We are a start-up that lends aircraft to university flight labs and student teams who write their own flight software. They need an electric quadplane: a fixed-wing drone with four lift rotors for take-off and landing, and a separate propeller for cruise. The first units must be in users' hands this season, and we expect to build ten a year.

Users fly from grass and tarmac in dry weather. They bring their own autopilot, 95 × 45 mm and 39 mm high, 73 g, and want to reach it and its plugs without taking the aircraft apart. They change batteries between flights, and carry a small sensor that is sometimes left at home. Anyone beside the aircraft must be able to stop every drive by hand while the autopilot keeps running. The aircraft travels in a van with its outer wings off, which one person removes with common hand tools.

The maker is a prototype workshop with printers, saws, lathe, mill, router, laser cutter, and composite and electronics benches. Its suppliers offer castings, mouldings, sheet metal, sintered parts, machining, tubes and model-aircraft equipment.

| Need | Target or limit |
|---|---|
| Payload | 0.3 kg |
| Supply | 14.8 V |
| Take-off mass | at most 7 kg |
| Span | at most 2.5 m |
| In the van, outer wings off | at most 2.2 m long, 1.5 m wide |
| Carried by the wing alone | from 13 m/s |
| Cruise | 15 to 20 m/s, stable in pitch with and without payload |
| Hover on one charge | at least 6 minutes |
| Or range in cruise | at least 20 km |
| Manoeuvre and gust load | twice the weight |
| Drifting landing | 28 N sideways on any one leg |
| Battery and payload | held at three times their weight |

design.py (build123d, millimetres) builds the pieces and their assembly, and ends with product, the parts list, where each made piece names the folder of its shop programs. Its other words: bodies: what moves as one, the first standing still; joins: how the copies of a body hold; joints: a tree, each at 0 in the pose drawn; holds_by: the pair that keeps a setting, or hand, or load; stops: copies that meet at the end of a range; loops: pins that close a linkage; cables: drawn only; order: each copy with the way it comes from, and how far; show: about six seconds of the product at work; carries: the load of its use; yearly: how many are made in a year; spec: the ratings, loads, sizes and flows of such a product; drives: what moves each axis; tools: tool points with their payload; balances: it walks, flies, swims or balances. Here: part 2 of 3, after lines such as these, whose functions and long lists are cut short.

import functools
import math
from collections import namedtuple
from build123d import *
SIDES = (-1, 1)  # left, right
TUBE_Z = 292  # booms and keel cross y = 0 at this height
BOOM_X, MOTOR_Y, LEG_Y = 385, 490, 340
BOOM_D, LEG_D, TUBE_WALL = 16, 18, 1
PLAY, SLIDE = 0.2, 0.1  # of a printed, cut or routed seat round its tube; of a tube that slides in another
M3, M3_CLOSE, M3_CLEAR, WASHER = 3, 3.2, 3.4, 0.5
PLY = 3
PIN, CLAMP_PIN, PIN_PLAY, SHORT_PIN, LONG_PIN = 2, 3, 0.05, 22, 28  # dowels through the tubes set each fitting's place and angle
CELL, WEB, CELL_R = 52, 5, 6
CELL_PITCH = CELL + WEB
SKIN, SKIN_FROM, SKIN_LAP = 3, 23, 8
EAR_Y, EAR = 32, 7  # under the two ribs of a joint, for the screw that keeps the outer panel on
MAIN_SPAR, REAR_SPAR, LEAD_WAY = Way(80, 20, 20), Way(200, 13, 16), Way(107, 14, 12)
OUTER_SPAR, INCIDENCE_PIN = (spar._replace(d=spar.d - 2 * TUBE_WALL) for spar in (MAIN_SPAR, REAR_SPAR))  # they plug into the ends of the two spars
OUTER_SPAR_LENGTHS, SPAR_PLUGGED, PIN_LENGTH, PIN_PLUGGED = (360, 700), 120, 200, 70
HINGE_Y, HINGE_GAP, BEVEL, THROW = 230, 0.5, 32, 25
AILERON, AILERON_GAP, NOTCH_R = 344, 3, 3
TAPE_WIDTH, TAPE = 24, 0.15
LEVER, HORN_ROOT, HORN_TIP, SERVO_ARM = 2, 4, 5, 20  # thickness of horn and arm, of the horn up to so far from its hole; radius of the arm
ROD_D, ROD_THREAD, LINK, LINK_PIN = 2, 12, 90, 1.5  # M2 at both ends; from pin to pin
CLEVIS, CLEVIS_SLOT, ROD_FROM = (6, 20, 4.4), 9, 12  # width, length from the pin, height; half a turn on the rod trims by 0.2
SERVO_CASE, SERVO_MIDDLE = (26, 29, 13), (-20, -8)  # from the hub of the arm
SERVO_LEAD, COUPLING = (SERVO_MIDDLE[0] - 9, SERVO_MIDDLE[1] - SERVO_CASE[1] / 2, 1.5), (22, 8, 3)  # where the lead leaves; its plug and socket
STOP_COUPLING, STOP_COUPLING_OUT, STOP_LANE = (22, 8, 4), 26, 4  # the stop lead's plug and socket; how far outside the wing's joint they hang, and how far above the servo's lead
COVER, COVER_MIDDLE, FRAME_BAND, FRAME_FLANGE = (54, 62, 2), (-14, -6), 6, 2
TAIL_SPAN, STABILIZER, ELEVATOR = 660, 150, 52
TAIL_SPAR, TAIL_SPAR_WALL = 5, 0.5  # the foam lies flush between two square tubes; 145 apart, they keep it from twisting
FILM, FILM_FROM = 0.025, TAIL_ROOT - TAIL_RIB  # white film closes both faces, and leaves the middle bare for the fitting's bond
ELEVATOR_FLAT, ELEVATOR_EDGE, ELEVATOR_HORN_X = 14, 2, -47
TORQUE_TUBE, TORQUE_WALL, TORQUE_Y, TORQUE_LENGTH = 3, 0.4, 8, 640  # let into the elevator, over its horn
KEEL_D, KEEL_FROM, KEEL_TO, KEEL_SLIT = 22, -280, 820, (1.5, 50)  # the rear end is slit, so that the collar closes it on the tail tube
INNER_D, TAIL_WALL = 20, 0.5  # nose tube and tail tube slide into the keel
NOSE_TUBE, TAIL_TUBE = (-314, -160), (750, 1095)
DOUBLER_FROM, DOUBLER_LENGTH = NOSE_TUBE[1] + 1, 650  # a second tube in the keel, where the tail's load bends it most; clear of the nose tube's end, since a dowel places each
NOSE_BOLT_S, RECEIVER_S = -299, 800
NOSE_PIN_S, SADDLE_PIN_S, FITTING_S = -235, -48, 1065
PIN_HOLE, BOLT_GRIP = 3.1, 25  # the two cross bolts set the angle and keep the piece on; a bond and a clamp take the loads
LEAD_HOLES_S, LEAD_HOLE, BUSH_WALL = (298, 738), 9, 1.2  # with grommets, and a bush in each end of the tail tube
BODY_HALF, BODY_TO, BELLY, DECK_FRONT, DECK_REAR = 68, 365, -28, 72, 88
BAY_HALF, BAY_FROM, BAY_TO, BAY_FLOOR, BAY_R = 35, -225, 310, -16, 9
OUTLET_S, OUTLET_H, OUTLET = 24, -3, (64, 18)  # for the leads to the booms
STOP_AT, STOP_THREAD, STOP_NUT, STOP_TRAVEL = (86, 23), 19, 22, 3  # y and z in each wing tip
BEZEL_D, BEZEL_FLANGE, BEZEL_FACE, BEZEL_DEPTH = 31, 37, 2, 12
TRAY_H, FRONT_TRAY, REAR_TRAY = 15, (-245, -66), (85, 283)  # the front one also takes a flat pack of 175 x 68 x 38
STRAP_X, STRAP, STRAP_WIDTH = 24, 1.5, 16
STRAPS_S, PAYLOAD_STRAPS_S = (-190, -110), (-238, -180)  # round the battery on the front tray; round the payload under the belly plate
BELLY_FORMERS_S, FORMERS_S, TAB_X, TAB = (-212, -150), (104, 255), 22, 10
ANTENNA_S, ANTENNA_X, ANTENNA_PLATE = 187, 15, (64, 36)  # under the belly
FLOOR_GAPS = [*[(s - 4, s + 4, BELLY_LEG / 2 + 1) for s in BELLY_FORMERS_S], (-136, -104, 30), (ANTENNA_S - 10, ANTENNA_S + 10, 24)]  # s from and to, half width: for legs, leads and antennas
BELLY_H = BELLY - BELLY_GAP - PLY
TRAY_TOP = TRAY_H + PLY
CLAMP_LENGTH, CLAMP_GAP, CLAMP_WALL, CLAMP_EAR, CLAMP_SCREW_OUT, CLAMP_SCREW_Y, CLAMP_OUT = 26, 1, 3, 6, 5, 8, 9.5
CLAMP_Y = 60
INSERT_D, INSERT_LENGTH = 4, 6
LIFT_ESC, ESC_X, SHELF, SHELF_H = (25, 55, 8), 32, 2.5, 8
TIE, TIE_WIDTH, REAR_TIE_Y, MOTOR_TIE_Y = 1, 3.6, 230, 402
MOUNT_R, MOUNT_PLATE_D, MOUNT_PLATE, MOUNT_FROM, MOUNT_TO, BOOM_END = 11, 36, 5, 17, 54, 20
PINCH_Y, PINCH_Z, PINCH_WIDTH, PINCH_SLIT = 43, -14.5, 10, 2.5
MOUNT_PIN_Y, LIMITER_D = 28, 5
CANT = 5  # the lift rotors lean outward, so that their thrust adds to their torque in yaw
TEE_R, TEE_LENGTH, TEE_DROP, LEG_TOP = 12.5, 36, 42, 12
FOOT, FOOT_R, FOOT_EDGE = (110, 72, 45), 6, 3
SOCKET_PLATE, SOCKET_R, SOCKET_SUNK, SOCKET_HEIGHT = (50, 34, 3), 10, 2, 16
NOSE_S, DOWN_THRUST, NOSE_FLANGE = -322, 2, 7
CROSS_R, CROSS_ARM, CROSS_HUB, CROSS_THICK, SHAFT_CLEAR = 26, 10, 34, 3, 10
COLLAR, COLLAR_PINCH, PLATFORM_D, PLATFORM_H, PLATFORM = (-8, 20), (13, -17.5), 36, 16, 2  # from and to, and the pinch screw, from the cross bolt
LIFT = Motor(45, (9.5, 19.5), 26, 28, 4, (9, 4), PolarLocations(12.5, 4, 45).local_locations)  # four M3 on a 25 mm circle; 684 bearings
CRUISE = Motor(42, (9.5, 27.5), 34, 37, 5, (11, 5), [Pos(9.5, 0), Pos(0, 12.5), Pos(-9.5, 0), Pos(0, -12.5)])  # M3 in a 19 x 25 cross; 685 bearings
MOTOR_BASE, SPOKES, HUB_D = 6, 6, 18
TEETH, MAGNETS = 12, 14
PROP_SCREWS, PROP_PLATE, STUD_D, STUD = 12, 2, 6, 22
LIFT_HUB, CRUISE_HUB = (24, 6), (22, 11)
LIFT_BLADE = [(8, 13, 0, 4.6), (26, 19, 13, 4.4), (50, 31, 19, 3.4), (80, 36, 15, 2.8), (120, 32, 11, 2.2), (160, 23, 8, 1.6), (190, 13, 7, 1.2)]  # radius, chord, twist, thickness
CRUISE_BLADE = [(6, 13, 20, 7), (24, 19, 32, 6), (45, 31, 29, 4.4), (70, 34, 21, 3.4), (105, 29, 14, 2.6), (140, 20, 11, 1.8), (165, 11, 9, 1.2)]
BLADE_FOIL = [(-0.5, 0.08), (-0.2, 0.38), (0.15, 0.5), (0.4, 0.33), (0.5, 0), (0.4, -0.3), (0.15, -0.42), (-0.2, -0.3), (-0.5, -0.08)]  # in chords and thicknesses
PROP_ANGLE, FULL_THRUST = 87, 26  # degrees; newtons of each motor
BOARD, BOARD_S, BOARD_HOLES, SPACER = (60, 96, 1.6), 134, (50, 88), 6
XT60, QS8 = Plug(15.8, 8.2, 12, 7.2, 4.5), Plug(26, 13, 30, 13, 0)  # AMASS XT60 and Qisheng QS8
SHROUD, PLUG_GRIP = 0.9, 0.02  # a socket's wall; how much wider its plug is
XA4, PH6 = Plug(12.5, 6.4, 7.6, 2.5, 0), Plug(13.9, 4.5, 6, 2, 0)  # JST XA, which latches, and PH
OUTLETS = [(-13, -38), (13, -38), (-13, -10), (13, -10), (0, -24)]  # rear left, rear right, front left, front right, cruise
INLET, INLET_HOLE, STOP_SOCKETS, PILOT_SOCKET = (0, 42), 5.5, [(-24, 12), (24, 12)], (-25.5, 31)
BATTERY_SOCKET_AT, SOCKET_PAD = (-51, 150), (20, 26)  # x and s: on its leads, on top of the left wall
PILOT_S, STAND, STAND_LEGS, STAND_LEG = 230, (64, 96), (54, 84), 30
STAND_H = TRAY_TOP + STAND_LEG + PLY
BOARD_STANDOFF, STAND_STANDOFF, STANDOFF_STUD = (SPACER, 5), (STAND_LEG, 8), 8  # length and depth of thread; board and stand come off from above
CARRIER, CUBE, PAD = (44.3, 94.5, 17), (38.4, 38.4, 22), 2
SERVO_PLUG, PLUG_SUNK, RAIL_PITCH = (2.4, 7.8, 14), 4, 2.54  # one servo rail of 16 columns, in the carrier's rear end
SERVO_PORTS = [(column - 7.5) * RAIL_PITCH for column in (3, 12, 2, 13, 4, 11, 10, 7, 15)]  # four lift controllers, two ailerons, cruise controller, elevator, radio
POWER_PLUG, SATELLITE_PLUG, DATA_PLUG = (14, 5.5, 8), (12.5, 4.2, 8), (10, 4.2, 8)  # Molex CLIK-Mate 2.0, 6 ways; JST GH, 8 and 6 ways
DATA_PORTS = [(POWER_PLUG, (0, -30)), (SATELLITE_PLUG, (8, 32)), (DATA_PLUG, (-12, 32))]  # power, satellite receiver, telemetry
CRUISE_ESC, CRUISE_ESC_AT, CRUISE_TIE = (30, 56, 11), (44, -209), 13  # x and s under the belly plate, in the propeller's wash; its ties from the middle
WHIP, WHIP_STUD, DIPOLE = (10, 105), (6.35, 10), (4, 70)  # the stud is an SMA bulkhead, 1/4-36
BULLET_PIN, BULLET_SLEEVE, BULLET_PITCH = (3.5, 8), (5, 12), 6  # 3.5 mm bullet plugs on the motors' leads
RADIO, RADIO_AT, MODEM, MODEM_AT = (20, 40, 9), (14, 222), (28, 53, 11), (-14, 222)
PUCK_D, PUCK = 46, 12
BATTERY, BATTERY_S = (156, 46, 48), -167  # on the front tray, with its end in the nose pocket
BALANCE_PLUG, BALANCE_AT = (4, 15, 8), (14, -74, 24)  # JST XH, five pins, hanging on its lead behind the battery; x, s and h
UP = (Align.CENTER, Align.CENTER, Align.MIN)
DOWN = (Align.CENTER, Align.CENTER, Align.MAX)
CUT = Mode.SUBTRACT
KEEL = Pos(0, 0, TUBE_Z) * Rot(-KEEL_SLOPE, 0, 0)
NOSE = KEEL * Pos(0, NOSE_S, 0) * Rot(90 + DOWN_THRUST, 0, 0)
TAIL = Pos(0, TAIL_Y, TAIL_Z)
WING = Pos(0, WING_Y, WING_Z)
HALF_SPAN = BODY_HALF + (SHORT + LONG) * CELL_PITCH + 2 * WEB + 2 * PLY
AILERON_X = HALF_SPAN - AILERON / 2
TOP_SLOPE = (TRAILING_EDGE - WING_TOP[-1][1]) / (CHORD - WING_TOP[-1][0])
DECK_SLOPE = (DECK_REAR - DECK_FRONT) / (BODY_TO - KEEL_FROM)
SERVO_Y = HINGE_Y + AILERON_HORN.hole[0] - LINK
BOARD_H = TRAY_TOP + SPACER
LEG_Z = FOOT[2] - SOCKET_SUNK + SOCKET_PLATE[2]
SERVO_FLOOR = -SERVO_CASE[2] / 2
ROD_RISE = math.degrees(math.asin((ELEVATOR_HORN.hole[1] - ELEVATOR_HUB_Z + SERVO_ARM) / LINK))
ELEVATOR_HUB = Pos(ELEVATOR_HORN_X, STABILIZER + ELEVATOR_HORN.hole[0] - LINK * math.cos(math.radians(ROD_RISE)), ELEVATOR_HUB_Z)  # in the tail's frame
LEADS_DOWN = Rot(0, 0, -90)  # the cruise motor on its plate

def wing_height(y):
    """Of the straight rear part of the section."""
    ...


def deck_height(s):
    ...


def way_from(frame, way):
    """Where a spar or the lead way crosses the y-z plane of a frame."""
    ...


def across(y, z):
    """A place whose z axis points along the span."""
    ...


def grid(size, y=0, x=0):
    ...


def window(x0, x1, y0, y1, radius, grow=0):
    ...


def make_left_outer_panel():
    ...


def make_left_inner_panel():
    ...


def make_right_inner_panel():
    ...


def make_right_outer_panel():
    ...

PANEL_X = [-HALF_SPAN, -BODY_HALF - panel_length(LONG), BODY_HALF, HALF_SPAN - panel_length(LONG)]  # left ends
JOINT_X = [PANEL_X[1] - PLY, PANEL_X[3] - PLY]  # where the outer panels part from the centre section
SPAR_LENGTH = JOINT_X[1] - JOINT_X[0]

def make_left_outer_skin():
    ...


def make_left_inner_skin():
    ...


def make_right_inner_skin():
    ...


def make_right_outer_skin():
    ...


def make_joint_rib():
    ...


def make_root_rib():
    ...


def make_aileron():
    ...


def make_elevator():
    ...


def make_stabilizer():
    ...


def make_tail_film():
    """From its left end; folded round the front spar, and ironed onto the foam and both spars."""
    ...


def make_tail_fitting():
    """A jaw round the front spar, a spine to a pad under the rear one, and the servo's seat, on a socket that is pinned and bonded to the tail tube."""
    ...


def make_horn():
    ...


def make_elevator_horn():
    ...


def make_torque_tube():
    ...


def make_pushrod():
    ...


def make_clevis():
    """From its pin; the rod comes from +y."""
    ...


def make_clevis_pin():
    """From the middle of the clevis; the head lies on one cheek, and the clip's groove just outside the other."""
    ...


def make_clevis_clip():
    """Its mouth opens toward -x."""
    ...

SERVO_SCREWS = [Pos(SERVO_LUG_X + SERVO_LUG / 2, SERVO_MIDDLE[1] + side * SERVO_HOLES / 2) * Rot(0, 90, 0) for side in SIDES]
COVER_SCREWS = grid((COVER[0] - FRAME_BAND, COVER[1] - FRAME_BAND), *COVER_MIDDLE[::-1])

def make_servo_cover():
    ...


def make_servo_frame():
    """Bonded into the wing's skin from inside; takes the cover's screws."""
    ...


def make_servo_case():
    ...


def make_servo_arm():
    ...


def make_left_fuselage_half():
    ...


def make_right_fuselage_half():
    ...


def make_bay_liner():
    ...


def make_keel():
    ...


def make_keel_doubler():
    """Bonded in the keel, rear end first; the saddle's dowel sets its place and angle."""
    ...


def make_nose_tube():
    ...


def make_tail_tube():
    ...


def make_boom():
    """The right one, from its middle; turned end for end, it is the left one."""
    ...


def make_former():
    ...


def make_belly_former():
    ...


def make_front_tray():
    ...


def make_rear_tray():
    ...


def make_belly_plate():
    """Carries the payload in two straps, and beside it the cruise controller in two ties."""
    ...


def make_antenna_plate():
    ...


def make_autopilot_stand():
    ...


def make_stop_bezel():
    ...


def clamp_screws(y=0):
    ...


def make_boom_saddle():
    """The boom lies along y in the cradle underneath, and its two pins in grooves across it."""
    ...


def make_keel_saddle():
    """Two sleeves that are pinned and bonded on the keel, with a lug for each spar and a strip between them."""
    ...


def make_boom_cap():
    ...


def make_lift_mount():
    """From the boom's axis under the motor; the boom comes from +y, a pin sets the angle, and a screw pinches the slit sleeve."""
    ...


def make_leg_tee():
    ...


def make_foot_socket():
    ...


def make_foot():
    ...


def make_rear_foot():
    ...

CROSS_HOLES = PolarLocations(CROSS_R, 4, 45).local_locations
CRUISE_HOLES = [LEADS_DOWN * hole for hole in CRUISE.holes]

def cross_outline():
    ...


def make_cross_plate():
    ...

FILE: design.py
def make_nose_mount():
    """From the face that carries the cross plate; the sleeve, which is bonded and bolted on the nose tube, leans by the down thrust."""
    tube = NOSE.inverse() * KEEL * Rot(90, 0, 0)
    with BuildPart() as mount:
        extrude(cross_outline(), -NOSE_FLANGE)
        with BuildSketch(Plane(tube).offset(-KEEL_FROM + 1)):
            RectangleRounded(BOLT_GRIP, BOLT_GRIP, 3)
        extrude(amount=KEEL_FROM - NOSE_S - NOSE_FLANGE + 2)
        with Locations(tube * Pos(0, 0, 2 * PLAY - NOSE_TUBE[0])):
            Cylinder((INNER_D + PLAY) / 2, KEEL_FROM - NOSE_TUBE[0], align=DOWN, mode=CUT)
        with Locations(tube * Pos(0, 0, -NOSE_BOLT_S)):
            Cylinder(M3_CLOSE / 2, 2 * BOLT_GRIP, rotation=(0, 90, 0), mode=CUT)
            Box(12, BOLT_GRIP, 16, align=(Align.CENTER, Align.MIN, Align.CENTER), mode=CUT)  # window over the tube
        Cylinder(SHAFT_CLEAR / 2 - 1, 2 * NOSE_FLANGE, align=DOWN, mode=CUT)
        with Locations(*CRUISE_HOLES):  # room for the heads of the motor's screws
            Cylinder(3.2, 3.6, align=DOWN, mode=CUT)
    return mount.part


def make_propeller_plate():
    with BuildPart() as plate:
        Cylinder(HUB_D / 2 + 1, PROP_PLATE, align=UP)
        with GridLocations(PROP_SCREWS, 0, 2, 1):
            Hole(M3_CLEAR / 2)
    return plate.part


def make_receiver_mount():
    """A slit collar that clamps the keel's end on the tail tube, with a platform for the satellite receiver."""
    (start, end), r = COLLAR, KEEL_D / 2 + CLAMP_WALL
    with BuildPart() as mount:
        with BuildSketch(Plane.XZ.offset(-start)):
            Circle(r)
            Rectangle(PINCH_WIDTH, PLATFORM_H, align=(Align.CENTER, Align.MIN))
        extrude(amount=start - end)
        with Locations((0, 0, PLATFORM_H)):
            Cylinder(PLATFORM_D / 2, PLATFORM, align=DOWN)
        with BuildSketch(Plane.YZ):  # ears
            with Locations((start, 0)):
                Rectangle(end - start, r + 2, align=(Align.MIN, Align.MAX))
            with Locations(COLLAR_PINCH):
                Circle(5)
                Circle(M3_CLEAR / 2, mode=CUT)
        extrude(amount=PINCH_WIDTH / 2, both=True)
        Cylinder((KEEL_D + PLAY) / 2, 4 * end, rotation=(90, 0, 0), mode=CUT)
        Box(PINCH_SLIT, 4 * end, 2 * r, align=DOWN, mode=CUT)
        Cylinder(M3_CLOSE / 2, 2 * r, rotation=(0, 90, 0), mode=CUT)
        with Locations(*[Rot(0, 90 * side, 0) * Pos(0, 0, BOLT_GRIP / 2) for side in SIDES]):  # seats of the cross bolt
            Cylinder(5, r, align=UP, mode=CUT)
    return mount.part


# ================================================================ bought motors and propellers
def make_motor_base(motor):
    """Cross-shaped foot, bearing tube, and the grommet where the leads leave."""
    outer, width = motor.bearing
    top = motor.stack[1] + 1.5
    with BuildPart() as base:
        with BuildSketch():
            Circle(motor.d / 2)
            Circle(motor.d / 2 - 2, mode=CUT)
            Circle(outer / 2 + 4)
            for hole in motor.holes[:2]:
                Rectangle(motor.d - 2, 8, rotation=math.degrees(math.atan2(hole.position.Y, hole.position.X)))
            with Locations((motor.d / 2 + 3, 0)):
                RectangleRounded(9, 11, 1)
            with Locations(*motor.holes):
                Circle(M3 / 2, mode=CUT)
        extrude(amount=MOTOR_BASE)
        Cylinder(outer / 2 + 2, top, align=UP)
        Hole(outer / 2 - 0.8)
        Cylinder(outer / 2, 2 + width, align=UP, mode=CUT)
        with Locations((0, 0, top)):
            Cylinder(outer / 2, width, align=DOWN, mode=CUT)
    return base.part


def bearing_heights(motor):
    return 2, motor.stack[1] + 1.5 - motor.bearing[1]


def make_motor_bearing(motor):
    with BuildPart() as bearing:
        Cylinder(motor.bearing[0] / 2, motor.bearing[1], align=UP)
        Hole(motor.shaft / 2)
    return bearing.part


def make_motor_stack(motor):
    bore, tip = motor.bearing[0] / 2 + 2, motor.d / 2 - 3.3
    with BuildPart() as stack:
        with BuildSketch(Plane.XY.offset(motor.stack[0])):
            Circle(tip)
            Circle(tip - 1.2, mode=CUT)
            with PolarLocations(tip, TEETH, 180 / TEETH):
                Rectangle(4, 1.6, mode=CUT)
            with PolarLocations(tip - 0.6, TEETH):
                Rectangle(tip - bore - 1.6, 2.4, align=(Align.MAX, Align.CENTER))
            Circle(bore + 2.5)
            Circle(bore, mode=CUT)
        extrude(amount=motor.stack[1] - motor.stack[0])
    return stack.part


def make_motor_winding(motor):
    """A coil round each tooth, on the ring of their links."""
    low, high = motor.stack
    inner, outer = motor.bearing[0] / 2 + 5, motor.d / 2 - 5
    with BuildPart() as winding:
        with BuildSketch(*[Plane.YZ.rotated((0, 0, k * 360 / TEETH)).offset(inner) for k in range(TEETH)]):
            with Locations((0, (low + high) / 2)):
                RectangleRounded(5, high - low + 4, 2)
                Rectangle(2.4, high - low, mode=CUT)
        extrude(amount=outer - inner)
        with BuildSketch(Plane.XY.offset(low - 2.5)):
            Circle(inner + 3)
            Circle(inner + 1, mode=CUT)
        extrude(amount=1.5)
    return winding.part


def make_motor_bell(motor):
    """Spoked bell with magnets, shaft and clip."""
    r, (low, high), shaft = motor.d / 2, motor.stack, motor.shaft / 2 - 0.02
    with BuildPart() as bell:
        with BuildSketch(Plane.XZ):
            Polygon((0, 0.3), (shaft, 0.3), (shaft, 1.3), (shaft + 1.2, 1.3), (shaft + 1.2, 1.9), (shaft, 1.9), (shaft, high + 1.6), (shaft + 1.2, high + 1.6), (shaft + 1.2, high + 2.2),
                    (HUB_D / 2, high + 2.2), (HUB_D / 2, motor.top - 2.5), (r - 1.2, motor.top - 2.5), (r - 1.2, MOTOR_BASE + 0.5), (r, MOTOR_BASE + 0.5), (r, motor.top - 1.5), (r - 1.5, motor.top),
                    (HUB_D / 2, motor.top), (HUB_D / 2, motor.seat), (0, motor.seat), align=None)
        revolve(axis=Axis.Z)
        with BuildSketch(Plane.XY.offset(motor.top)):  # windows between the spokes
            Circle(r - 3)
            Circle(HUB_D / 2 + 1, mode=CUT)
            with PolarLocations(r / 2, SPOKES):
                Rectangle(r, 4, mode=CUT)
        extrude(amount=-2.5, mode=CUT)
        with BuildSketch(Plane.XY.offset(low)):
            with PolarLocations(r - 2, MAGNETS):
                Rectangle(2, 6)
        extrude(amount=high - low)
        with Locations((0, 0, motor.seat)):
            if motor is LIFT:  # pilot and two tapped holes for the propeller
                Cylinder(shaft, LIFT_HUB[1] - 1, align=UP)
                with GridLocations(PROP_SCREWS, 0, 2, 1):
                    Cylinder(M3 / 2, 5.5, align=DOWN, mode=CUT)
            else:
                Cylinder(STUD_D / 2, STUD, align=UP)
    return bell.part


def blade_section(radius, chord, twist, thickness):
    place = Plane.YZ.offset(radius).location * Rot(0, 0, twist)
    points = [(place * Pos(u * chord, v * thickness)).position for u, v in BLADE_FOIL]
    return Wire([Edge.make_spline(points, parameters=list(range(len(points)))), Edge.make_line(points[-1], points[0])])


def make_propeller(blade, hub, bore, hand):
    """hand: 1 turns anticlockwise, seen from the side toward which it pulls."""
    wing = Solid.make_loft([blade_section(*row) for row in blade])
    with BuildPart() as propeller:
        Cylinder(hub[0] / 2, hub[1], align=UP)
        with Locations((0, 0, hub[1] / 2)), PolarLocations(0, 2):
            add(wing)
        Hole(bore / 2)
        if blade is LIFT_BLADE:
            with GridLocations(PROP_SCREWS, 0, 2, 1):
                Hole(1.6)
        if hand < 0:
            mirror(about=Plane.XZ, mode=Mode.REPLACE)
    return propeller.part


# ================================================================ electrics
def make_power_board():
    with BuildPart() as board:
        with BuildSketch():
            RectangleRounded(*BOARD[:2], 3)
            with Locations(*grid(BOARD_HOLES)):
                Circle(M3_CLOSE / 2, mode=CUT)
            for places, pitch, hole in ((OUTLETS, XT60.pitch, XT60.pin), ([INLET], QS8.pitch, INLET_HOLE)):
                with Locations(*places), GridLocations(pitch, 0, 2, 1):
                    Circle(hole / 2, mode=CUT)
        extrude(amount=BOARD[2])
    return board.part


def keyed(plug, inset):
    """A connector's outline, with two corners cut off as its key."""
    with BuildSketch() as outline:
        Rectangle(plug.length - 2 * inset, plug.width - 2 * inset)
        chamfer(outline.vertices().group_by(Axis.X)[0], (plug.width - 2 * inset) / 4)
    return outline.sketch


def make_socket(plug):
    with BuildPart() as socket:
        extrude(keyed(plug, 0), plug.height)
        extrude(Plane.XY.offset(plug.height / 3) * keyed(plug, SHROUD), plug.height, mode=CUT)
        if plug.pin:
            with GridLocations(plug.pitch, 0, 2, 1):
                Cylinder((plug.pin - PLAY) / 2, 3, align=DOWN)
    return socket.part


def plug_top(plug):
    return plug.height * 5 / 3


def make_plug(plug):
    with BuildPart() as body:
        extrude(Plane.XY.offset(plug.height / 3) * keyed(plug, SHROUD - PLUG_GRIP / 2), plug.height)
        extrude(Plane.XY.offset(plug.height) * keyed(plug, 0), plug_top(plug) - plug.height)
    return body.part


def make_block(size, edge=0.0):
    """A boxed or sleeved unit, or a pad."""
    with BuildPart() as block:
        Box(*size, align=UP)
        if edge:
            fillet(block.edges(), edge)
    return block.part


def phase_sockets(size):
    return [Pos(phase * BULLET_PITCH, size[1] / 2, size[2] / 2) * Rot(-90, 0, 0) for phase in (-1, 0, 1)]


def make_controller(size):
    with BuildPart() as controller:
        add(make_block(size, 1.5))
        with Locations(*phase_sockets(size)):
            Cylinder((BULLET_PIN[0] - PLUG_GRIP) / 2, BULLET_PIN[1], align=DOWN, mode=CUT)
    return controller.part


def make_bullet():
    with BuildPart() as bullet:
        Cylinder(BULLET_PIN[0] / 2, BULLET_PIN[1], align=DOWN)
        Cylinder(BULLET_SLEEVE[0] / 2, BULLET_SLEEVE[1], align=UP)
    return bullet.part


def make_strap(height=0):
    """Round its plate and a load of that height; pulled flat while it holds nothing."""
    with BuildPart() as strap:
        with BuildSketch(Plane.XZ):
            add(window(-STRAP_X, STRAP_X, 0, PLY + height, 0, STRAP))
            Rectangle(2 * STRAP_X, PLY + height, align=(Align.CENTER, Align.MIN), mode=CUT)
        extrude(amount=STRAP_WIDTH / 2, both=True)
    return strap.part


PILOT_SOCKETS = [*[(SERVO_PLUG, Pos(x, CARRIER[1] / 2 - PLUG_SUNK, CARRIER[2] / 2) * Rot(-90, 0, 0)) for x in SERVO_PORTS], *[(size, Pos(*at, CARRIER[2] - PLUG_SUNK)) for size, at in DATA_PORTS]]


def make_carrier():
    with BuildPart() as carrier:
        with BuildSketch():
            RectangleRounded(*CARRIER[:2], 2)
        extrude(amount=CARRIER[2])
        for size, place in PILOT_SOCKETS:
            with Locations(place):
                Box(size[0] - PLUG_GRIP, size[1] - PLUG_GRIP, size[2], align=UP, mode=CUT)
    return carrier.part


def make_cube():
    with BuildPart() as cube:
        Box(*CUBE, align=UP)
        chamfer(cube.edges().filter_by(Axis.Z), 3)
        chamfer(cube.faces().sort_by(Axis.Z)[-1].edges(), 1.5)
    return cube.part


def make_satellite_receiver():
    with BuildPart() as puck:
        Cylinder(PUCK_D / 2, PUCK, align=UP)
        fillet(puck.faces().sort_by(Axis.Z)[-1].edges(), 4)
        with Locations((0, 0, PUCK)):
            Cylinder(PUCK_D / 2 - 8, 0.6, align=DOWN, mode=CUT)
    return puck.part


def make_whip():
    """From the shoulder of its bulkhead."""
    d, length = WHIP
    with BuildPart() as whip:
        Cylinder(WHIP_STUD[0] / 2, WHIP_STUD[1], align=UP)
        Cylinder(d / 2, length / 4, align=DOWN)
        Cylinder(d / 3, length, align=DOWN)
        fillet(whip.faces().sort_by(Axis.Z)[0].edges(), d / 4)
    return whip.part


def make_stop_body():
    """From the face of the bezel."""
    with BuildPart() as body:
        Cylinder(12.5, 4, align=UP)
        Cylinder(STOP_THREAD / 2, 28, align=DOWN)
        Box(6, 10, 35, align=DOWN)  # terminals
        with Locations((0, 0, 4)):
            Cylinder(6, 6 + STOP_TRAVEL, align=DOWN, mode=CUT)
    return body.part


def make_stop_head():
    with BuildPart() as head:
        with Locations((0, 0, 4 + STOP_TRAVEL)):
            Cylinder(17, 11, align=UP)
            fillet(head.faces().sort_by(Axis.Z)[-1].edges(), 4)
            Cylinder(5.95, 6 + STOP_TRAVEL, align=DOWN)
    return head.part


def make_tie(size=None):
    """Round a speed controller and its plate, of that width and height together, or else round the boom and its phase wires."""
    with BuildPart() as tie:
        with BuildSketch(Plane.XZ):
            for grow, mode in ((TIE, Mode.ADD), (0, CUT)):
                if size:
                    with Locations((0, size[1] / 2)):
                        Rectangle(size[0] + 2 * grow, size[1] + 2 * grow, mode=mode)
                else:
                    Circle(BOOM_D / 2 + grow, mode=mode)
                    RectangleRounded(9.6 + 2 * grow, 11.4 + grow, 1 + grow, align=(Align.CENTER, Align.MAX), mode=mode)
            with Locations((0, -0.5 if size else -12)):  # lock
                Rectangle(5, 4, align=(Align.CENTER, Align.MAX))
        extrude(amount=TIE_WIDTH / 2, both=True)
    return tie.part


# ================================================================ standard parts
def make_tube(d, length, bore=None):
    with BuildPart() as tube:
        Cylinder(d / 2, length, align=UP)
        Hole((bore or d - 2 * TUBE_WALL) / 2)
    return tube.part


def make_joiner(way, length):
    """A tube that slides into a spar."""
    with BuildPart() as joiner:
        Cylinder((way.d - SLIDE) / 2, length, align=UP)
        chamfer(joiner.faces().sort_by(Axis.Z)[0].edges(), 0.5)
        Hole(way.d / 2 - TUBE_WALL)
    return joiner.part


def make_grommet():
    """From the keel's axis, in a lead hole."""
    bore, neck, top, lip = LEAD_HOLE / 2 - BUSH_WALL, LEAD_HOLE / 2, KEEL_D / 2, INNER_D / 2 - TUBE_WALL - 1.5
    with BuildPart() as grommet:
        with BuildSketch(Plane.XZ):
            Polygon((bore, lip - 1), (neck, lip - 1), (neck + 0.4, lip), (neck, lip), (neck, top), (neck + 2, top), (neck + 1.5, top + BUSH_WALL), (bore, top + BUSH_WALL), align=None)
        revolve(axis=Axis.Z)
    return grommet.part


def make_tube_bush():
    """From the end of the tail tube."""
    with BuildPart() as bush:
        Cylinder(INNER_D / 2 - TAIL_WALL, 6, align=DOWN)
        Cylinder(INNER_D / 2 - PLAY, 1, align=UP)
        Hole(INNER_D / 2 - TAIL_WALL - BUSH_WALL)
    return bush.part


def make_insert():
    with BuildPart() as insert:
        Cylinder(INSERT_D / 2, INSERT_LENGTH, align=DOWN)
        Hole(M3 / 2)
    return insert.part


def make_standoff(length, depth):
    """M3, male below and female on top."""
    with BuildPart() as standoff:
        with BuildSketch():
            RegularPolygon(2.75, 6, major_radius=False)
        extrude(amount=length)
        Cylinder(M3 / 2, STANDOFF_STUD, align=DOWN)
        with Locations((0, 0, length)):
            Cylinder(M3 / 2, depth, align=DOWN, mode=CUT)
    return standoff.part


def make_tail_spar():
    with BuildPart() as spar:
        Box(TAIL_SPAN, TAIL_SPAR, TAIL_SPAR)
        Box(TAIL_SPAN, TAIL_SPAR - 2 * TAIL_SPAR_WALL, TAIL_SPAR - 2 * TAIL_SPAR_WALL, mode=CUT)
    return spar.part


def make_dowel(d, length):
    with BuildPart() as dowel:
        Cylinder(d / 2, length, align=UP)
        chamfer(dowel.edges().filter_by(GeomType.CIRCLE), d / 10)
    return dowel.part


def make_socket_screw(length):
    with BuildPart() as screw:
        Cylinder(M3 / 2, length, align=DOWN)
        Cylinder(2.75, 3, align=UP)
        with BuildSketch(Plane.XY.offset(3)):
            RegularPolygon(1.25, 6, major_radius=False)
        extrude(amount=-1.6, mode=CUT)
    return screw.part


def make_tapping_screw(d, length, head, height):
    with BuildPart() as screw:
        with BuildSketch(Plane.XZ):
            Polygon((0, -length), (0.1 * d, -length), (d / 2, 0.8 * d - length), (d / 2, 0), (head / 2, 0), (head / 2, 0.6 * height), (head / 3, height), (0, height), align=None)
        revolve(axis=Axis.Z)
    return screw.part


def make_nut(d, flats, height, collar=0.0):
    with BuildPart() as nut:
        with BuildSketch():
            RegularPolygon(flats / 2, 6, major_radius=False)
        extrude(amount=height)
        if collar:
            Cylinder(0.45 * flats, collar, align=UP)
        Hole(d / 2)
    return nut.part


# ================================================================ places of the copies
FLIP = Rot(180, 0, 0)
ALONG_X, ALONG_Y = Rot(0, 90, 0), Rot(-90, 0, 0)
CORNERS = [(-1, -1), (1, -1), (1, 1), (-1, 1)]  # front left, front right, rear right, rear left
ROTORS = ["front left rotor", "front right rotor", "rear right rotor", "rear left rotor"]
LEANS = [Pos(x * BOOM_X, y * MOTOR_Y, TUBE_Z) * Rot(0, x * CANT, 0) for x, y in CORNERS]
MOUNTS = [lean * Rot(0, 0, 90 + 90 * y) for lean, (_, y) in zip(LEANS, CORNERS)]
MOTORS = [lean * Pos(0, 0, MOUNT_R) * Rot(0, 0, 90 - 90 * x) for lean, (x, _) in zip(LEANS, CORNERS)]  # leads outboard
MOTOR_SCREWS = [place * hole * Pos(0, 0, -MOUNT_PLATE) for place in MOTORS for hole in LIFT.holes]
BELLS = [place * Rot(0, 0, PROP_ANGLE) for place in MOTORS]
LEGS = [Pos(x * BOOM_X, y * LEG_Y) for x, y in CORNERS]
SADDLES = [Pos(side * BOOM_X, 0, TUBE_Z) for side in SIDES]
BOOM_CLAMPS = [place * Pos(0, end * CLAMP_Y) for place in SADDLES for end in SIDES]
CLAMP_SCREWS = [place * Pos(x, y) * FLIP for place in BOOM_CLAMPS for x, y in clamp_screws()]
PINCHES = [*[place * across(PINCH_Y, PINCH_Z) for place in MOUNTS], KEEL * Pos(0, RECEIVER_S) * across(*COLLAR_PINCH)]
ESCS = [Pos(x * (BOOM_X - y * ESC_X), 0, TUBE_Z + SHELF_H - LIFT_ESC[2]) * Rot(0, 0, 90 - 90 * y) for x, y in CORNERS]  # the front motor's lies outboard
CRUISE_CONTROLLER = KEEL * Pos(*CRUISE_ESC_AT, BELLY_H - CRUISE_ESC[2]) * Rot(0, 0, 180)
BULLETS = [place * at for place, size in [*[(esc, LIFT_ESC) for esc in ESCS], (CRUISE_CONTROLLER, CRUISE_ESC)] for at in phase_sockets(size)]
BOOM_TIES = [*[Pos(x * BOOM_X, y * MOTOR_TIE_Y, TUBE_Z) * Rot(0, -x * 90, 0) for x, y in CORNERS], *[place * Pos(0, REAR_TIE_Y) for place in SADDLES]]
CRUISE_MOTOR = NOSE * Pos(0, 0, CROSS_THICK) * LEADS_DOWN
CRUISE_PROP = NOSE * Pos(0, 0, CROSS_THICK + CRUISE.seat) * Rot(0, 0, 90)
CROSS_BOLTS = [KEEL * across(s, 0) for s in (NOSE_BOLT_S, RECEIVER_S)]
SHORT_DOWELS = [*[place * across(MOUNT_PIN_Y, 0) for place in MOUNTS], *[place * across(0, TUBE_Z) for place in LEGS], KEEL * across(NOSE_PIN_S, 0)]
LONG_DOWELS = [KEEL * across(s, 0) for s in (SADDLE_PIN_S, FITTING_S)]

WING_JOINTS = [WING * Pos(x, 0) for x in JOINT_X]
OUTWARD = [Rot(0, 90 * side, 0) for side in SIDES]
WING_SCREWS = [joint * Pos(0, EAR_Y, -EAR) * out for joint, out in zip(WING_JOINTS, OUTWARD)]
OUTER_SPARS, INCIDENCE_PINS = ([joint * Pos(0, way.y, way.z) * out * Pos(0, 0, -plugged) for joint, out in zip(WING_JOINTS, OUTWARD)] for way, plugged in ((OUTER_SPAR, SPAR_PLUGGED), (INCIDENCE_PIN, PIN_PLUGGED)))

SURFACES = ["left aileron", "right aileron", "elevator"]
FLAPS = [*[WING * Pos(side * AILERON_X, HINGE_Y) for side in SIDES], TAIL * Pos(0, STABILIZER)]

HORNS = [*FLAPS[:2], FLAPS[2] * Pos(ELEVATOR_HORN_X, 0)]
HINGES = [*[place * Pos(0, 0, wing_height(HINGE_Y)) * Rot(math.degrees(math.atan(TOP_SLOPE)), 0, 0) for place in FLAPS[:2]], FLAPS[2] * Pos(0, 0, TAIL_SPAR)]
HUBS = [*[WING * Pos(side * AILERON_X, SERVO_Y, SERVO_CASE[2] / 2) for side in SIDES], TAIL * ELEVATOR_HUB]
SERVOS = [*HUBS[:2], HUBS[2] * Rot(0, 180, 0)]  # the elevator's hangs under the tail fitting
STOP_COUPLINGS = [joint * Pos(side * STOP_COUPLING_OUT, LEAD_WAY.y, LEAD_WAY.z + STOP_LANE) for joint, side in zip(WING_JOINTS, SIDES)]
COUPLINGS = [*[joint * Pos(0, LEAD_WAY.y, LEAD_WAY.z) for joint in WING_JOINTS], HUBS[2] * Pos(27, -11, -18) * Rot(0, 0, 90)]
ARMS = [*HUBS[:2], HUBS[2] * Rot(0, 0, 180)]
RODS = [hub * Pos(0, 0, -SERVO_ARM) * Rot(rise, 0, 0) for hub, rise in zip(HUBS, (0, 0, ROD_RISE))]
CLEVISES = [place * end for place in RODS for end in (Pos(), Pos(0, LINK) * Rot(0, 0, 180))]
CLEVIS_PINS = [place * across(y, 0) for place in RODS for y in (0, LINK)]

BOARD_TOP = KEEL * Pos(0, BOARD_S, BOARD_H + BOARD[2])
SMALL_SOCKETS = [BOARD_TOP * Pos(*at) * Rot(0, 0, 90) for at in (*STOP_SOCKETS, PILOT_SOCKET)]
ANTENNAS = [KEEL * Pos(side * ANTENNA_X, ANTENNA_S, BELLY - PLY) for side in SIDES]
STANDOFFS = [KEEL * Pos(x, s, TRAY_TOP) for x, s in grid(BOARD_HOLES, BOARD_S) + grid(STAND_LEGS, PILOT_S)]
PILOT = KEEL * Pos(0, PILOT_S, STAND_H + PAD)
STOPS = [WING * Pos(side * (HALF_SPAN + BEZEL_FACE), *STOP_AT) * out for side, out in zip(SIDES, OUTWARD)]
SPAN = 2 * (HALF_SPAN + BEZEL_FACE + 4 + STOP_TRAVEL + 11)  # over the heads of the stop buttons
PACK = KEEL * Pos(0, BATTERY_S, TRAY_TOP) * Rot(0, 0, 90)  # its leads leave at the rear
SOCKET_SEAT = KEEL * Pos(*BATTERY_SOCKET_AT, deck_height(BATTERY_SOCKET_AT[1])) * Rot(math.degrees(math.atan(DECK_SLOPE)), 0, 0)
BATTERY_SOCKET = SOCKET_SEAT * Pos(0, 0, PAD + QS8.width / 2) * Rot(90, 0, 0)

if __name__ == "__main__":
    joint_rib, root_rib, horn, rod, clevis, liner = make_joint_rib(), make_root_rib(), make_horn(), make_pushrod(), make_clevis(), make_bay_liner()
    aileron, cover, case, arm = make_aileron(), make_servo_cover(), make_servo_case(), make_servo_arm()
    boom_saddle, boom_cap, mount, tee, socket = make_boom_saddle(), make_boom_cap(), make_lift_mount(), make_leg_tee(), make_foot_socket()
    base, stack, winding, bell, bearing = make_motor_base(LIFT), make_motor_stack(LIFT), make_motor_winding(LIFT), make_motor_bell(LIFT), make_motor_bearing(LIFT)
    ccw, cw, plate = make_propeller(LIFT_BLADE, LIFT_HUB, LIFT.shaft, 1), make_propeller(LIFT_BLADE, LIFT_HUB, LIFT.shaft, -1), make_propeller_plate()
    screw = {length: make_socket_screw(length) for length in (6, 8, 10, 12, 16, 30)}
    nut, washer, insert, bullet, small_screw = make_nut(M3, 5.5, 2.4, 4), make_tube(7, WASHER, M3_CLOSE), make_insert(), make_bullet(), make_tapping_screw(2.2, 6.5, 4.2, 1.8)
    boom, foot, limiter, strap = make_boom(), make_foot(), make_tube(LIMITER_D, MOUNT_PLATE, M3_CLEAR), make_strap()
    assembly = Compound(children=[
        WING * Pos(PANEL_X[0], 0) * make_left_outer_panel(),  # Left outer panel-1
        WING * Pos(PANEL_X[1], 0) * make_left_inner_panel(),  # Left inner panel-1
        WING * Pos(PANEL_X[2], 0) * make_right_inner_panel(),  # Right inner panel-1
        WING * Pos(PANEL_X[3], 0) * make_right_outer_panel(),  # Right outer panel-1
        WING * Pos(PANEL_X[0], 0) * make_left_outer_skin(),  # Left outer skin-1
        WING * Pos(PANEL_X[1], 0) * make_left_inner_skin(),  # Left inner skin-1
        WING * Pos(PANEL_X[2], 0) * make_right_inner_skin(),  # Right inner skin-1
        WING * Pos(PANEL_X[3], 0) * make_right_outer_skin(),  # Right outer skin-1
        *[joint * Plane.YZ.offset(x).location * joint_rib for joint, x in zip(WING_JOINTS, (0, -PLY))],  # Joint rib
        *[joint * Plane.YZ.offset(x).location * root_rib for joint, x in zip(WING_JOINTS, (-PLY, 0))],  # Root rib
        WING_JOINTS[0] * Pos(0, MAIN_SPAR.y, MAIN_SPAR.z) * ALONG_X * make_tube(MAIN_SPAR.d, SPAR_LENGTH),  # Main spar-1
        WING_JOINTS[0] * Pos(0, REAR_SPAR.y, REAR_SPAR.z) * ALONG_X * make_tube(REAR_SPAR.d, SPAR_LENGTH),  # Rear spar-1
        OUTER_SPARS[0] * make_joiner(OUTER_SPAR, OUTER_SPAR_LENGTHS[0]),  # Left outer spar-1
        OUTER_SPARS[1] * make_joiner(OUTER_SPAR, OUTER_SPAR_LENGTHS[1]),  # Right outer spar-1
        *[place * make_joiner(INCIDENCE_PIN, PIN_LENGTH) for place in INCIDENCE_PINS],  # Incidence pin
        *[place * turn * Pos(0, 0, PLY) * washer for place in WING_SCREWS for turn in (Pos(), FLIP)],  # Wing washer
        *[place * Pos(0, 0, PLY + WASHER) * screw[12] for place in WING_SCREWS],  # Wing screw
        *[place * FLIP * Pos(0, 0, PLY + WASHER) * nut for place in WING_SCREWS],  # Wing nut
        *[place * aileron for place in FLAPS[:2]],  # Aileron
        *[place * make_block((AILERON, TAPE_WIDTH, TAPE)) for place in HINGES[:2]],  # Aileron tape
        TAIL * Pos(0, STABILIZER / 2) * make_stabilizer(),  # Stabilizer-1
        *[TAIL * Pos(0, y, TAIL_SPAR / 2) * make_tail_spar() for y in (TAIL_SPAR / 2, STABILIZER - TAIL_SPAR / 2)],  # Tail spar
        *[TAIL * Pos(x, 0) * make_tail_film() for x in (-TAIL_SPAN / 2, FILM_FROM)],  # Tail film
        FLAPS[2] * make_elevator(),  # Elevator-1
        FLAPS[2] * Pos(-TORQUE_LENGTH / 2, 0) * across(TORQUE_Y, TORQUE_TUBE / 2) * make_torque_tube(),  # Torque tube-1
        HINGES[2] * make_block((TAIL_SPAN, TAPE_WIDTH, TAPE)),  # Elevator tape-1
        TAIL * make_tail_fitting(),  # Tail fitting-1
        *[place * horn for place in HORNS[:2]],  # Horn
        HORNS[2] * make_elevator_horn(),  # Elevator horn-1
        *[place * Pos(0, ROD_FROM) * ALONG_Y * rod for place in RODS],  # Pushrod
        *[place * clevis for place in CLEVISES],  # Clevis
        *[place * make_clevis_pin() for place in CLEVIS_PINS],  # Clevis pin
        *[place * Pos(0, 0, CLEVIS[0] / 2 + SLIDE) * make_clevis_clip() for place in CLEVIS_PINS],  # Clevis clip
        *[place * Pos(0, CLEVIS[1]) * ALONG_Y * make_nut(ROD_D, 4, 1.6) for place in CLEVISES],  # Rod nut
        *[place * make_servo_frame() for place in SERVOS[:2]],  # Servo frame
        *[place * cover for place in SERVOS[:2]],  # Servo cover
        *[place * Pos(x, y, SERVO_FLOOR - COVER[2]) * FLIP * small_screw for place in SERVOS[:2] for x, y in COVER_SCREWS],  # Cover screw
        *[place * Pos(0, 0, -COUPLING[2] / 2) * make_block(COUPLING) for place in COUPLINGS],  # Servo coupling
        *[place * Pos(0, 0, -STOP_COUPLING[2] / 2) * make_block(STOP_COUPLING) for place in STOP_COUPLINGS],  # Stop coupling
        *[place * case for place in SERVOS],  # Servo case
        *[place * arm for place in ARMS],  # Servo arm
        *[place * hole * small_screw for place in SERVOS for hole in SERVO_SCREWS],  # Servo screw
        KEEL * make_left_fuselage_half(),  # Left fuselage half-1
        KEEL * make_right_fuselage_half(),  # Right fuselage half-1
        *[KEEL * Plane.YZ.offset(x).location * liner for x in (-BAY_HALF - SKIN, BAY_HALF)],  # Bay liner
        KEEL * Pos(0, KEEL_FROM) * make_keel(),  # Keel-1
        KEEL * Pos(0, DOUBLER_FROM) * make_keel_doubler(),  # Keel doubler-1
        KEEL * Pos(0, NOSE_TUBE[0]) * make_nose_tube(),  # Nose tube-1
        KEEL * Pos(0, TAIL_TUBE[0]) * make_tail_tube(),  # Tail tube-1
        *[KEEL * Pos(0, s) * make_grommet() for s in LEAD_HOLES_S],  # Grommet
        *[KEEL * Pos(0, s) * Rot(-90 * side, 0, 0) * make_tube_bush() for s, side in zip(TAIL_TUBE, SIDES)],  # Tube bush
        *[place * Pos(0, 0, BOLT_GRIP / 2) * screw[30] for place in CROSS_BOLTS],  # Cross bolt
        *[place * FLIP * Pos(0, 0, BOLT_GRIP / 2) * nut for place in CROSS_BOLTS],  # Cross nut
        *[place * Pos(0, 0, -SHORT_PIN / 2) * make_dowel(PIN, SHORT_PIN) for place in SHORT_DOWELS],  # Short dowel
        *[place * Pos(0, 0, -LONG_PIN / 2) * make_dowel(PIN, LONG_PIN) for place in LONG_DOWELS],  # Long dowel
        *[place * ALONG_X * Pos(0, 0, -LONG_PIN / 2) * make_dowel(CLAMP_PIN, LONG_PIN) for place in BOOM_CLAMPS],  # Boom dowel
        *[KEEL * Pos(0, s) * Rot(90, 0, 0) * make_former() for s in FORMERS_S],  # Former
        *[KEEL * Pos(0, s) * Rot(90, 0, 0) * make_belly_former() for s in BELLY_FORMERS_S],  # Belly former
        KEEL * Pos(0, FRONT_TRAY[0], TRAY_H) * make_front_tray(),  # Front tray-1
        KEEL * Pos(0, 0, BELLY_H) * make_belly_plate(),  # Belly plate-1
        *[KEEL * Pos(0, s, TRAY_H) * make_strap(BATTERY[2]) for s in STRAPS_S],  # Battery strap
        *[KEEL * Pos(0, s, BELLY_H) * strap for s in PAYLOAD_STRAPS_S],  # Strap
        KEEL * Pos(0, REAR_TRAY[0], TRAY_H) * make_rear_tray(),  # Rear tray-1
        *[place * boom_saddle for place in SADDLES],  # Boom saddle
        KEEL * make_keel_saddle(),  # Keel saddle-1
        *[place * boom_cap for place in BOOM_CLAMPS],  # Boom cap
        *[place * Pos(0, 0, -CLAMP_GAP / 2) * insert for place in CLAMP_SCREWS],  # Insert
        *[place * Pos(0, 0, CLAMP_GAP / 2 + CLAMP_EAR) * washer for place in CLAMP_SCREWS],  # Cap washer
        *[place * Pos(0, 0, CLAMP_GAP / 2 + CLAMP_EAR + WASHER) * screw[12] for place in CLAMP_SCREWS],  # Cap screw
        *[place * Rot(0, 0, 90 - 90 * side) * boom for place, side in zip(SADDLES, SIDES)],  # Boom
        *[place * Pos(0, 0, TUBE_Z) * tee for place in LEGS[::3]],  # Left leg tee
        *[place * Pos(0, 0, TUBE_Z) * tee for place in LEGS[1:3]],  # Right leg tee
        *[place * Pos(0, 0, LEG_Z) * make_tube(LEG_D, TUBE_Z - LEG_TOP - LEG_Z) for place in LEGS],  # Leg
        *[place * Pos(0, 0, FOOT[2] - SOCKET_SUNK) * socket for place in LEGS],  # Foot socket
        *[place * foot for place in LEGS[:2]],  # Front foot
        *[place * make_rear_foot() for place in LEGS[2:]],  # Rear foot
        *[place * mount for place in MOUNTS],  # Lift mount
        *[place * turn * Pos(0, 0, PINCH_WIDTH / 2) * washer for place in PINCHES for turn in (Pos(), FLIP)],  # Pinch washer
        *[place * Pos(0, 0, PINCH_WIDTH / 2 + WASHER) * screw[16] for place in PINCHES],  # Pinch screw
        *[place * FLIP * Pos(0, 0, PINCH_WIDTH / 2 + WASHER) * nut for place in PINCHES],  # Pinch nut
        *[place * base for place in MOTORS],  # Lift motor base
        *[place * stack for place in MOTORS],  # Lift motor stator
        *[place * winding for place in MOTORS],  # Lift motor winding
        *[place * Pos(0, 0, z) * bearing for place in MOTORS for z in bearing_heights(LIFT)],  # Lift motor bearing
        *[place * bell for place in BELLS],  # Lift motor bell
        *[place * limiter for place in MOTOR_SCREWS],  # Lift motor sleeve
        *[place * FLIP * washer for place in MOTOR_SCREWS],  # Lift motor washer
        *[place * FLIP * Pos(0, 0, WASHER) * screw[10] for place in MOTOR_SCREWS],  # Lift motor screw
        *[place * Pos(0, 0, LIFT.seat) * ccw for place in BELLS[0::2]],  # Lift propeller CCW
        *[place * Pos(0, 0, LIFT.seat) * cw for place in BELLS[1::2]],  # Lift propeller CW
        *[place * Pos(0, 0, LIFT.seat + LIFT_HUB[1]) * plate for place in BELLS],  # Propeller plate
        *[place * Pos(side * PROP_SCREWS / 2, 0, LIFT.seat + LIFT_HUB[1] + PROP_PLATE) * screw[12] for place in BELLS for side in SIDES],  # Propeller screw
        *[place * make_controller(LIFT_ESC) for place in ESCS],  # Lift controller
        *[place * bullet for place in BULLETS],  # Phase plug
        *[place * make_tie((LIFT_ESC[0], LIFT_ESC[2] + SHELF)) for place in ESCS],  # Controller tie
        *[CRUISE_CONTROLLER * Pos(0, end * CRUISE_TIE) * make_tie((CRUISE_ESC[0], CRUISE_ESC[2] + PLY)) for end in SIDES],  # Cruise tie
        *[place * make_tie() for place in BOOM_TIES],  # Boom tie
        NOSE * make_nose_mount(),  # Nose mount-1
        NOSE * make_cross_plate(),  # Cross plate-1
        *[NOSE * hole * Pos(0, 0, CROSS_THICK) * screw[16] for hole in CROSS_HOLES],  # Plate screw
        *[NOSE * hole * Pos(0, 0, -NOSE_FLANGE) * FLIP * nut for hole in CROSS_HOLES],  # Plate nut
        CRUISE_MOTOR * make_motor_base(CRUISE),  # Cruise motor base-1
        CRUISE_MOTOR * make_motor_stack(CRUISE),  # Cruise motor stator-1
        CRUISE_MOTOR * make_motor_winding(CRUISE),  # Cruise motor winding-1
        *[CRUISE_MOTOR * Pos(0, 0, z) * make_motor_bearing(CRUISE) for z in bearing_heights(CRUISE)],  # Cruise motor bearing
        CRUISE_MOTOR * make_motor_bell(CRUISE),  # Cruise motor bell-1
        *[NOSE * hole * FLIP * screw[8] for hole in CRUISE_HOLES],  # Cruise motor screw
        CRUISE_PROP * make_propeller(CRUISE_BLADE, CRUISE_HUB, STUD_D + PLAY, 1),  # Cruise propeller-1
        CRUISE_PROP * Pos(0, 0, CRUISE_HUB[1]) * make_tube(12, 1.6, 6.4),  # Propeller washer-1
        CRUISE_PROP * Pos(0, 0, CRUISE_HUB[1] + 1.6) * make_nut(STUD_D, 10, 5.2, 7),  # Propeller nut-1
        CRUISE_CONTROLLER * make_controller(CRUISE_ESC),  # Cruise controller-1
        KEEL * Pos(0, BOARD_S, BOARD_H) * make_power_board(),  # Power board-1
        *[place * make_standoff(*BOARD_STANDOFF) for place in STANDOFFS[:4]],  # Board standoff
        *[place * make_standoff(*STAND_STANDOFF) for place in STANDOFFS[4:]],  # Stand standoff
        *[place * FLIP * Pos(0, 0, PLY) * nut for place in STANDOFFS],  # Standoff nut
        *[BOARD_TOP * Pos(x, y) * screw[6] for x, y in grid(BOARD_HOLES)],  # Board screw
        *[BOARD_TOP * Pos(*at) * make_socket(XT60) for at in OUTLETS],  # Drive socket
        *[BOARD_TOP * Pos(*at) * make_plug(XT60) for at in OUTLETS],  # Drive plug
        SOCKET_SEAT * Pos(0, -QS8.height / 2) * make_block((*SOCKET_PAD, PAD)),  # Socket pad-1
        BATTERY_SOCKET * make_socket(QS8),  # Battery socket-1
        BATTERY_SOCKET * make_plug(QS8),  # Battery plug-1
        *[place * make_socket(XA4) for place in SMALL_SOCKETS[:2]],  # Four-pin socket
        *[place * make_plug(XA4) for place in SMALL_SOCKETS[:2]],  # Four-pin plug
        SMALL_SOCKETS[2] * make_socket(PH6),  # Six-pin socket-1
        SMALL_SOCKETS[2] * make_plug(PH6),  # Six-pin plug-1
        KEEL * Pos(0, PILOT_S, STAND_H - PLY) * make_autopilot_stand(),  # Autopilot stand-1
        *[KEEL * Pos(x, s, STAND_H) * screw[8] for x, s in grid(STAND_LEGS, PILOT_S)],  # Stand screw
        KEEL * Pos(0, PILOT_S, STAND_H) * make_block((40, 80, PAD)),  # Damping pad-1
        PILOT * make_carrier(),  # Autopilot carrier-1
        PILOT * Pos(0, 0, CARRIER[2]) * make_cube(),  # Autopilot cube-1
        *[PILOT * place * make_block(size) for size, place in PILOT_SOCKETS[:-3]],  # Servo plug
        PILOT * PILOT_SOCKETS[-3][1] * make_block(POWER_PLUG),  # Power plug-1
        PILOT * PILOT_SOCKETS[-2][1] * make_block(SATELLITE_PLUG),  # Satellite plug-1
        PILOT * PILOT_SOCKETS[-1][1] * make_block(DATA_PLUG),  # Data plug-1
        KEEL * Pos(*RADIO_AT, TRAY_TOP) * make_block(RADIO, 1),  # Radio receiver-1
        KEEL * Pos(*MODEM_AT, TRAY_TOP) * make_block(MODEM, 1),  # Telemetry radio-1
        KEEL * Pos(0, ANTENNA_S, BELLY - PLY) * make_antenna_plate(),  # Antenna plate-1
        ANTENNAS[0] * make_whip(),  # Telemetry antenna-1
        ANTENNAS[0] * Pos(0, 0, PLY) * make_nut(WHIP_STUD[0], 8, 2),  # Antenna nut-1
        ANTENNAS[1] * Pos(0, 0, WHIP_STUD[1] - DIPOLE[1]) * make_dowel(*DIPOLE),  # Receiver antenna-1
        KEEL * Pos(0, RECEIVER_S) * make_receiver_mount(),  # Receiver mount-1
        KEEL * Pos(0, RECEIVER_S, PLATFORM_H) * make_satellite_receiver(),  # Satellite receiver-1
        *[place * Pos(0, 0, -BEZEL_FACE) * make_stop_bezel() for place in STOPS],  # Stop bezel
        *[place * make_stop_body() for place in STOPS],  # Stop button body
        *[place * make_stop_head() for place in STOPS],  # Stop button head
        *[place * Pos(0, 0, -BEZEL_FACE) * FLIP * make_nut(STOP_THREAD, STOP_NUT, 3) for place in STOPS],  # Stop nut
        PACK * make_block(BATTERY, 4),  # Battery-1
        KEEL * Pos(BALANCE_AT) * make_block(BALANCE_PLUG, 0.5),  # Balance plug-1
    ])


# ================================================================ wiring
FORWARD, AFT, ABOVE, BELOW, RIGHT, LEFT = [0, -1, 0], [0, 1, 0], [0, 0, 1], [0, 0, -1], [1, 0, 0], [-1, 0, 0]
POWER_D, CRUISE_D, BRANCH_D, PHASE_D, SIGNAL_D, COAX_D = 6.5, 4.4, 3.4, 3, 2, 1.8  # 8, 12, 14 and 16 AWG in silicone; three-core 26 or four-core 28 AWG; RG178
LOOP_Z = {-1: (240, 258), 1: (190, 100)}  # by side: how low the front and the rear controller's leads hang
PHASE_LOOPS = {-1: [(412, -100, 275), (404, -170, 236), (404, -295, 205), (406, -352, 268)], 1: [(440, -85, 268), (466, -135, 262), (462, -200, 262), (420, -275, 268), (410, -345, 280)]}  # to the front motors
RAIL_S, RAIL_H, BEHIND_RAIL = PILOT_S + CARRIER[1] / 2 - PLUG_SUNK + SERVO_PLUG[2], STAND_H + PAD + CARRIER[2] / 2, LEAD_HOLES_S[0]
UNDER_H, HATCH_S = -11, sum(FLOOR_GAPS[2][:2]) / 2  # leads run along the bay's floor, and leave it by the gap behind the belly plate


def point(place, *at):
    return [round(v, 2) for v in (place * Pos(*at)).position]


def direction(place, *way):
    return [round(v, 4) for v in (place * Pos(*way)).position - place.position]


def tight(place, *at):
    """A corner that a lead takes at its least radius."""
    return Vector(point(place, *at)), 0


def slack(*at):
    """A corner of a lead that hangs free."""
    return Vector(at), 120


def bay(*at):
    return tight(KEEL, *at)


def lead(d, colour, *corners):
    """A cable along straight runs, each corner rounded."""
    points = [at for at, _ in corners]
    runs = [b - a for a, b in zip(points, points[1:])]
    turns = [0, *[math.tan(math.radians(a.get_angle(b)) / 2) for a, b in zip(runs, runs[1:])], 0]
    room = [0.98 * run.length / max(a + b, 1e-6) for run, a, b in zip(runs, turns, turns[1:])]
    through = [(points[0], runs[0])]
    for k in range(1, len(runs)):
        reach = min(max(turns[k] * (corners[k][1] or 3.6 * d), 1.5), turns[k] * min(room[k - 1], room[k]))
        through += [(points[k] - runs[k - 1].normalized() * reach, runs[k - 1]), (points[k] + runs[k].normalized() * reach, runs[k])]
    through.append((points[-1], runs[-1]))
    through = [b for a, b in zip([None, *through], through) if not a or (b[0] - a[0]).length > 2 or b is through[-1]]
    return {"d": d, "finish": f"{colour} rubber", "through": [["airframe", [round(v, 2) for v in at], [round(v, 4) for v in way.normalized()]] for at, way in through]}


def from_plug(plug, at, x, h):
    """Up out of a plug on the power board."""
    return bay(at[0] + x, BOARD_S + at[1], BOARD_H + BOARD[2] + plug_top(plug)), bay(at[0] + x, BOARD_S + at[1], h)


def from_port(size, at, h):
    """Up out of a plug on the autopilot."""
    return bay(at[0], PILOT_S + at[1], STAND_H + PAD + CARRIER[2] - PLUG_SUNK + size[2]), bay(at[0], PILOT_S + at[1], h)


def from_rail(port, x, h, behind=0):
    """Out of the servo rail, and down behind the autopilot."""
    return bay(SERVO_PORTS[port], RAIL_S, RAIL_H), bay(SERVO_PORTS[port], BEHIND_RAIL + behind, RAIL_H), bay(x, BEHIND_RAIL + behind, h)

def to_controller(k, x, s, lane, lift):
    """Out through the fuselage's wall, and in a loop to a lift controller."""
    side, end = CORNERS[k]
    at, low = ESCS[k].position + Vector(side * lane, -end * LIFT_ESC[1] / 2, LIFT_ESC[2] / 2), LOOP_Z[side][end > 0] + lift
    way = [bay(x, s, OUTLET_H), bay(side * (BODY_HALF + 20 - 7 * end), s, OUTLET_H)]
    if end > 0:
        way += [slack(side * 125, s - 70, low), slack(side * 290, -125 - lane, low), slack(at.X, -80, at.Z), slack(at.X, -38, at.Z)]
    else:
        way += [slack(side * 130, s, low), slack(at.X - side * 15, 75 + lane, low), slack(at.X, 125, low + 25), slack(at.X, 100, at.Z)]
    return *way, slack(*at)


def lift_leads(k):
    side, end = CORNERS[k]
    outlet, h, s = OUTLETS[(side > 0) + 2 * (end < 0)], 60 if end > 0 else 66, 36 if end > 0 else 20
    leads = []
    for pole in SIDES:  # supply, down between the spars
        x, drop = side * (21 + 2 * pole), s + 3 * pole
        leads.append(lead(BRANCH_D, "black", *from_plug(XT60, outlet, side * pole * XT60.pitch / 2, h), bay(x, drop, h), *to_controller(k, x, drop, 6 * pole, 5 * pole)))
    x = side * (TAB_X + 2 * end)
    leads.append(lead(SIGNAL_D, "black", *from_rail((side > 0) + 2 * (end > 0), x, 2), bay(x, FORMERS_S[0] - 10, 2), *to_controller(k, x, 48 + 2 * end, 0, 75 if side > 0 else 20)))
    for phase in (-1, 0, 1):
        start = ESCS[k].position + Vector(side * BULLET_PITCH * phase, end * (LIFT_ESC[1] / 2 + BULLET_SLEEVE[1]), LIFT_ESC[2] / 2)
        lane, clear = phase * (PHASE_D + 0.1), (BOOM_D + PHASE_D) / 2 + 0.1
        x, z, beside = side * (BOOM_X + lane), TUBE_Z - clear, side * (BOOM_X + clear)
        if end > 0:
            way = [slack(start.X, 85, start.Z), slack(x, REAR_TIE_Y - 65, z - 4), *[slack(x, REAR_TIE_Y + 14 * way, z) for way in SIDES], slack(x + side * 24, LEG_Y, z - 12)]
        else:
            way = [slack(start.X, -58, start.Z), *[slack(side * (out + 1.6 * lane), y, low + lane) for out, y, low in PHASE_LOOPS[side]]]
        way += [slack(beside, end * (MOTOR_TIE_Y + 14 * way), TUBE_Z + lane) for way in SIDES]
        way += [slack(*point(MOTORS[k], LIFT.d / 2 + 3.3 + lane, -side * end * before, MOTOR_BASE / 2)) for before in (32, 5.5)]
        leads.append(lead(PHASE_D, "dark red" if (k, phase) == (0, -1) else "black", slack(*start), *way))
    return leads


def servo_end(k, back):
    return tight(SERVOS[k] * Pos(SERVO_LEAD), 0, -back, 0)


def aileron_leads(k):
    """The coupling lies in the wing's joint; a loop in the first cell lets the outer panel be drawn off to reach it."""
    side, (s, h), half = SIDES[k], way_from(KEEL, LEAD_WAY), COUPLING[0] / 2
    x, servo = side * (TAB_X + 2), (SERVOS[k] * Pos(SERVO_LEAD)).position.X - JOINT_X[k]
    inner = [*from_rail(4 + k, x, -3, 3), bay(x, FORMERS_S[0] - 10, -3), bay(side * 28, 64, UNDER_H), bay(side * 28, s, UNDER_H), bay(side * 28, s, h), tight(COUPLINGS[k], -side * half, 0, 0)]
    loop = joint_loop(COUPLINGS[k], side)
    return [lead(SIGNAL_D, "black", *inner), lead(SIGNAL_D, "black", *loop, tight(COUPLINGS[k], servo, 0, -3), servo_end(k, 8), servo_end(k, 0))]


def joint_loop(place, side, further=0):
    return [tight(place, side * out, aft, 0) for out, aft in ((COUPLING[0] / 2, 0), (24 + further, 0), (24 + further, 66), (44 + further, 66), (44 + further, 0))]


def stop_leads(k):
    """Over the rear spar in the bay, then through the wing above the aileron's lead, and on to the button in the tip.
    The coupling hangs in the outer panel's first cell, and comes out through the root rib when the panel is drawn off; the loop lies in the second cell."""
    side, (s, h), place = SIDES[k], way_from(KEEL, LEAD_WAY), STOP_COUPLINGS[k]
    inner = [*from_plug(XA4, STOP_SOCKETS[k], 0, 52), bay(side * 30, 100, 52), bay(side * 30, s, 52), bay(side * 30, s, h + STOP_LANE), tight(place, -side * STOP_COUPLING[0] / 2, 0, 0)]
    outer = [*joint_loop(place, side, CELL_PITCH - STOP_COUPLING_OUT), tight(place, side * (HALF_SPAN - CELL) - place.position.X, 0, 0), tight(STOPS[k], 0, 0, -45), tight(STOPS[k], 0, 0, -35)]
    return [lead(SIGNAL_D, "red", *inner), lead(SIGNAL_D, "red", *outer)]
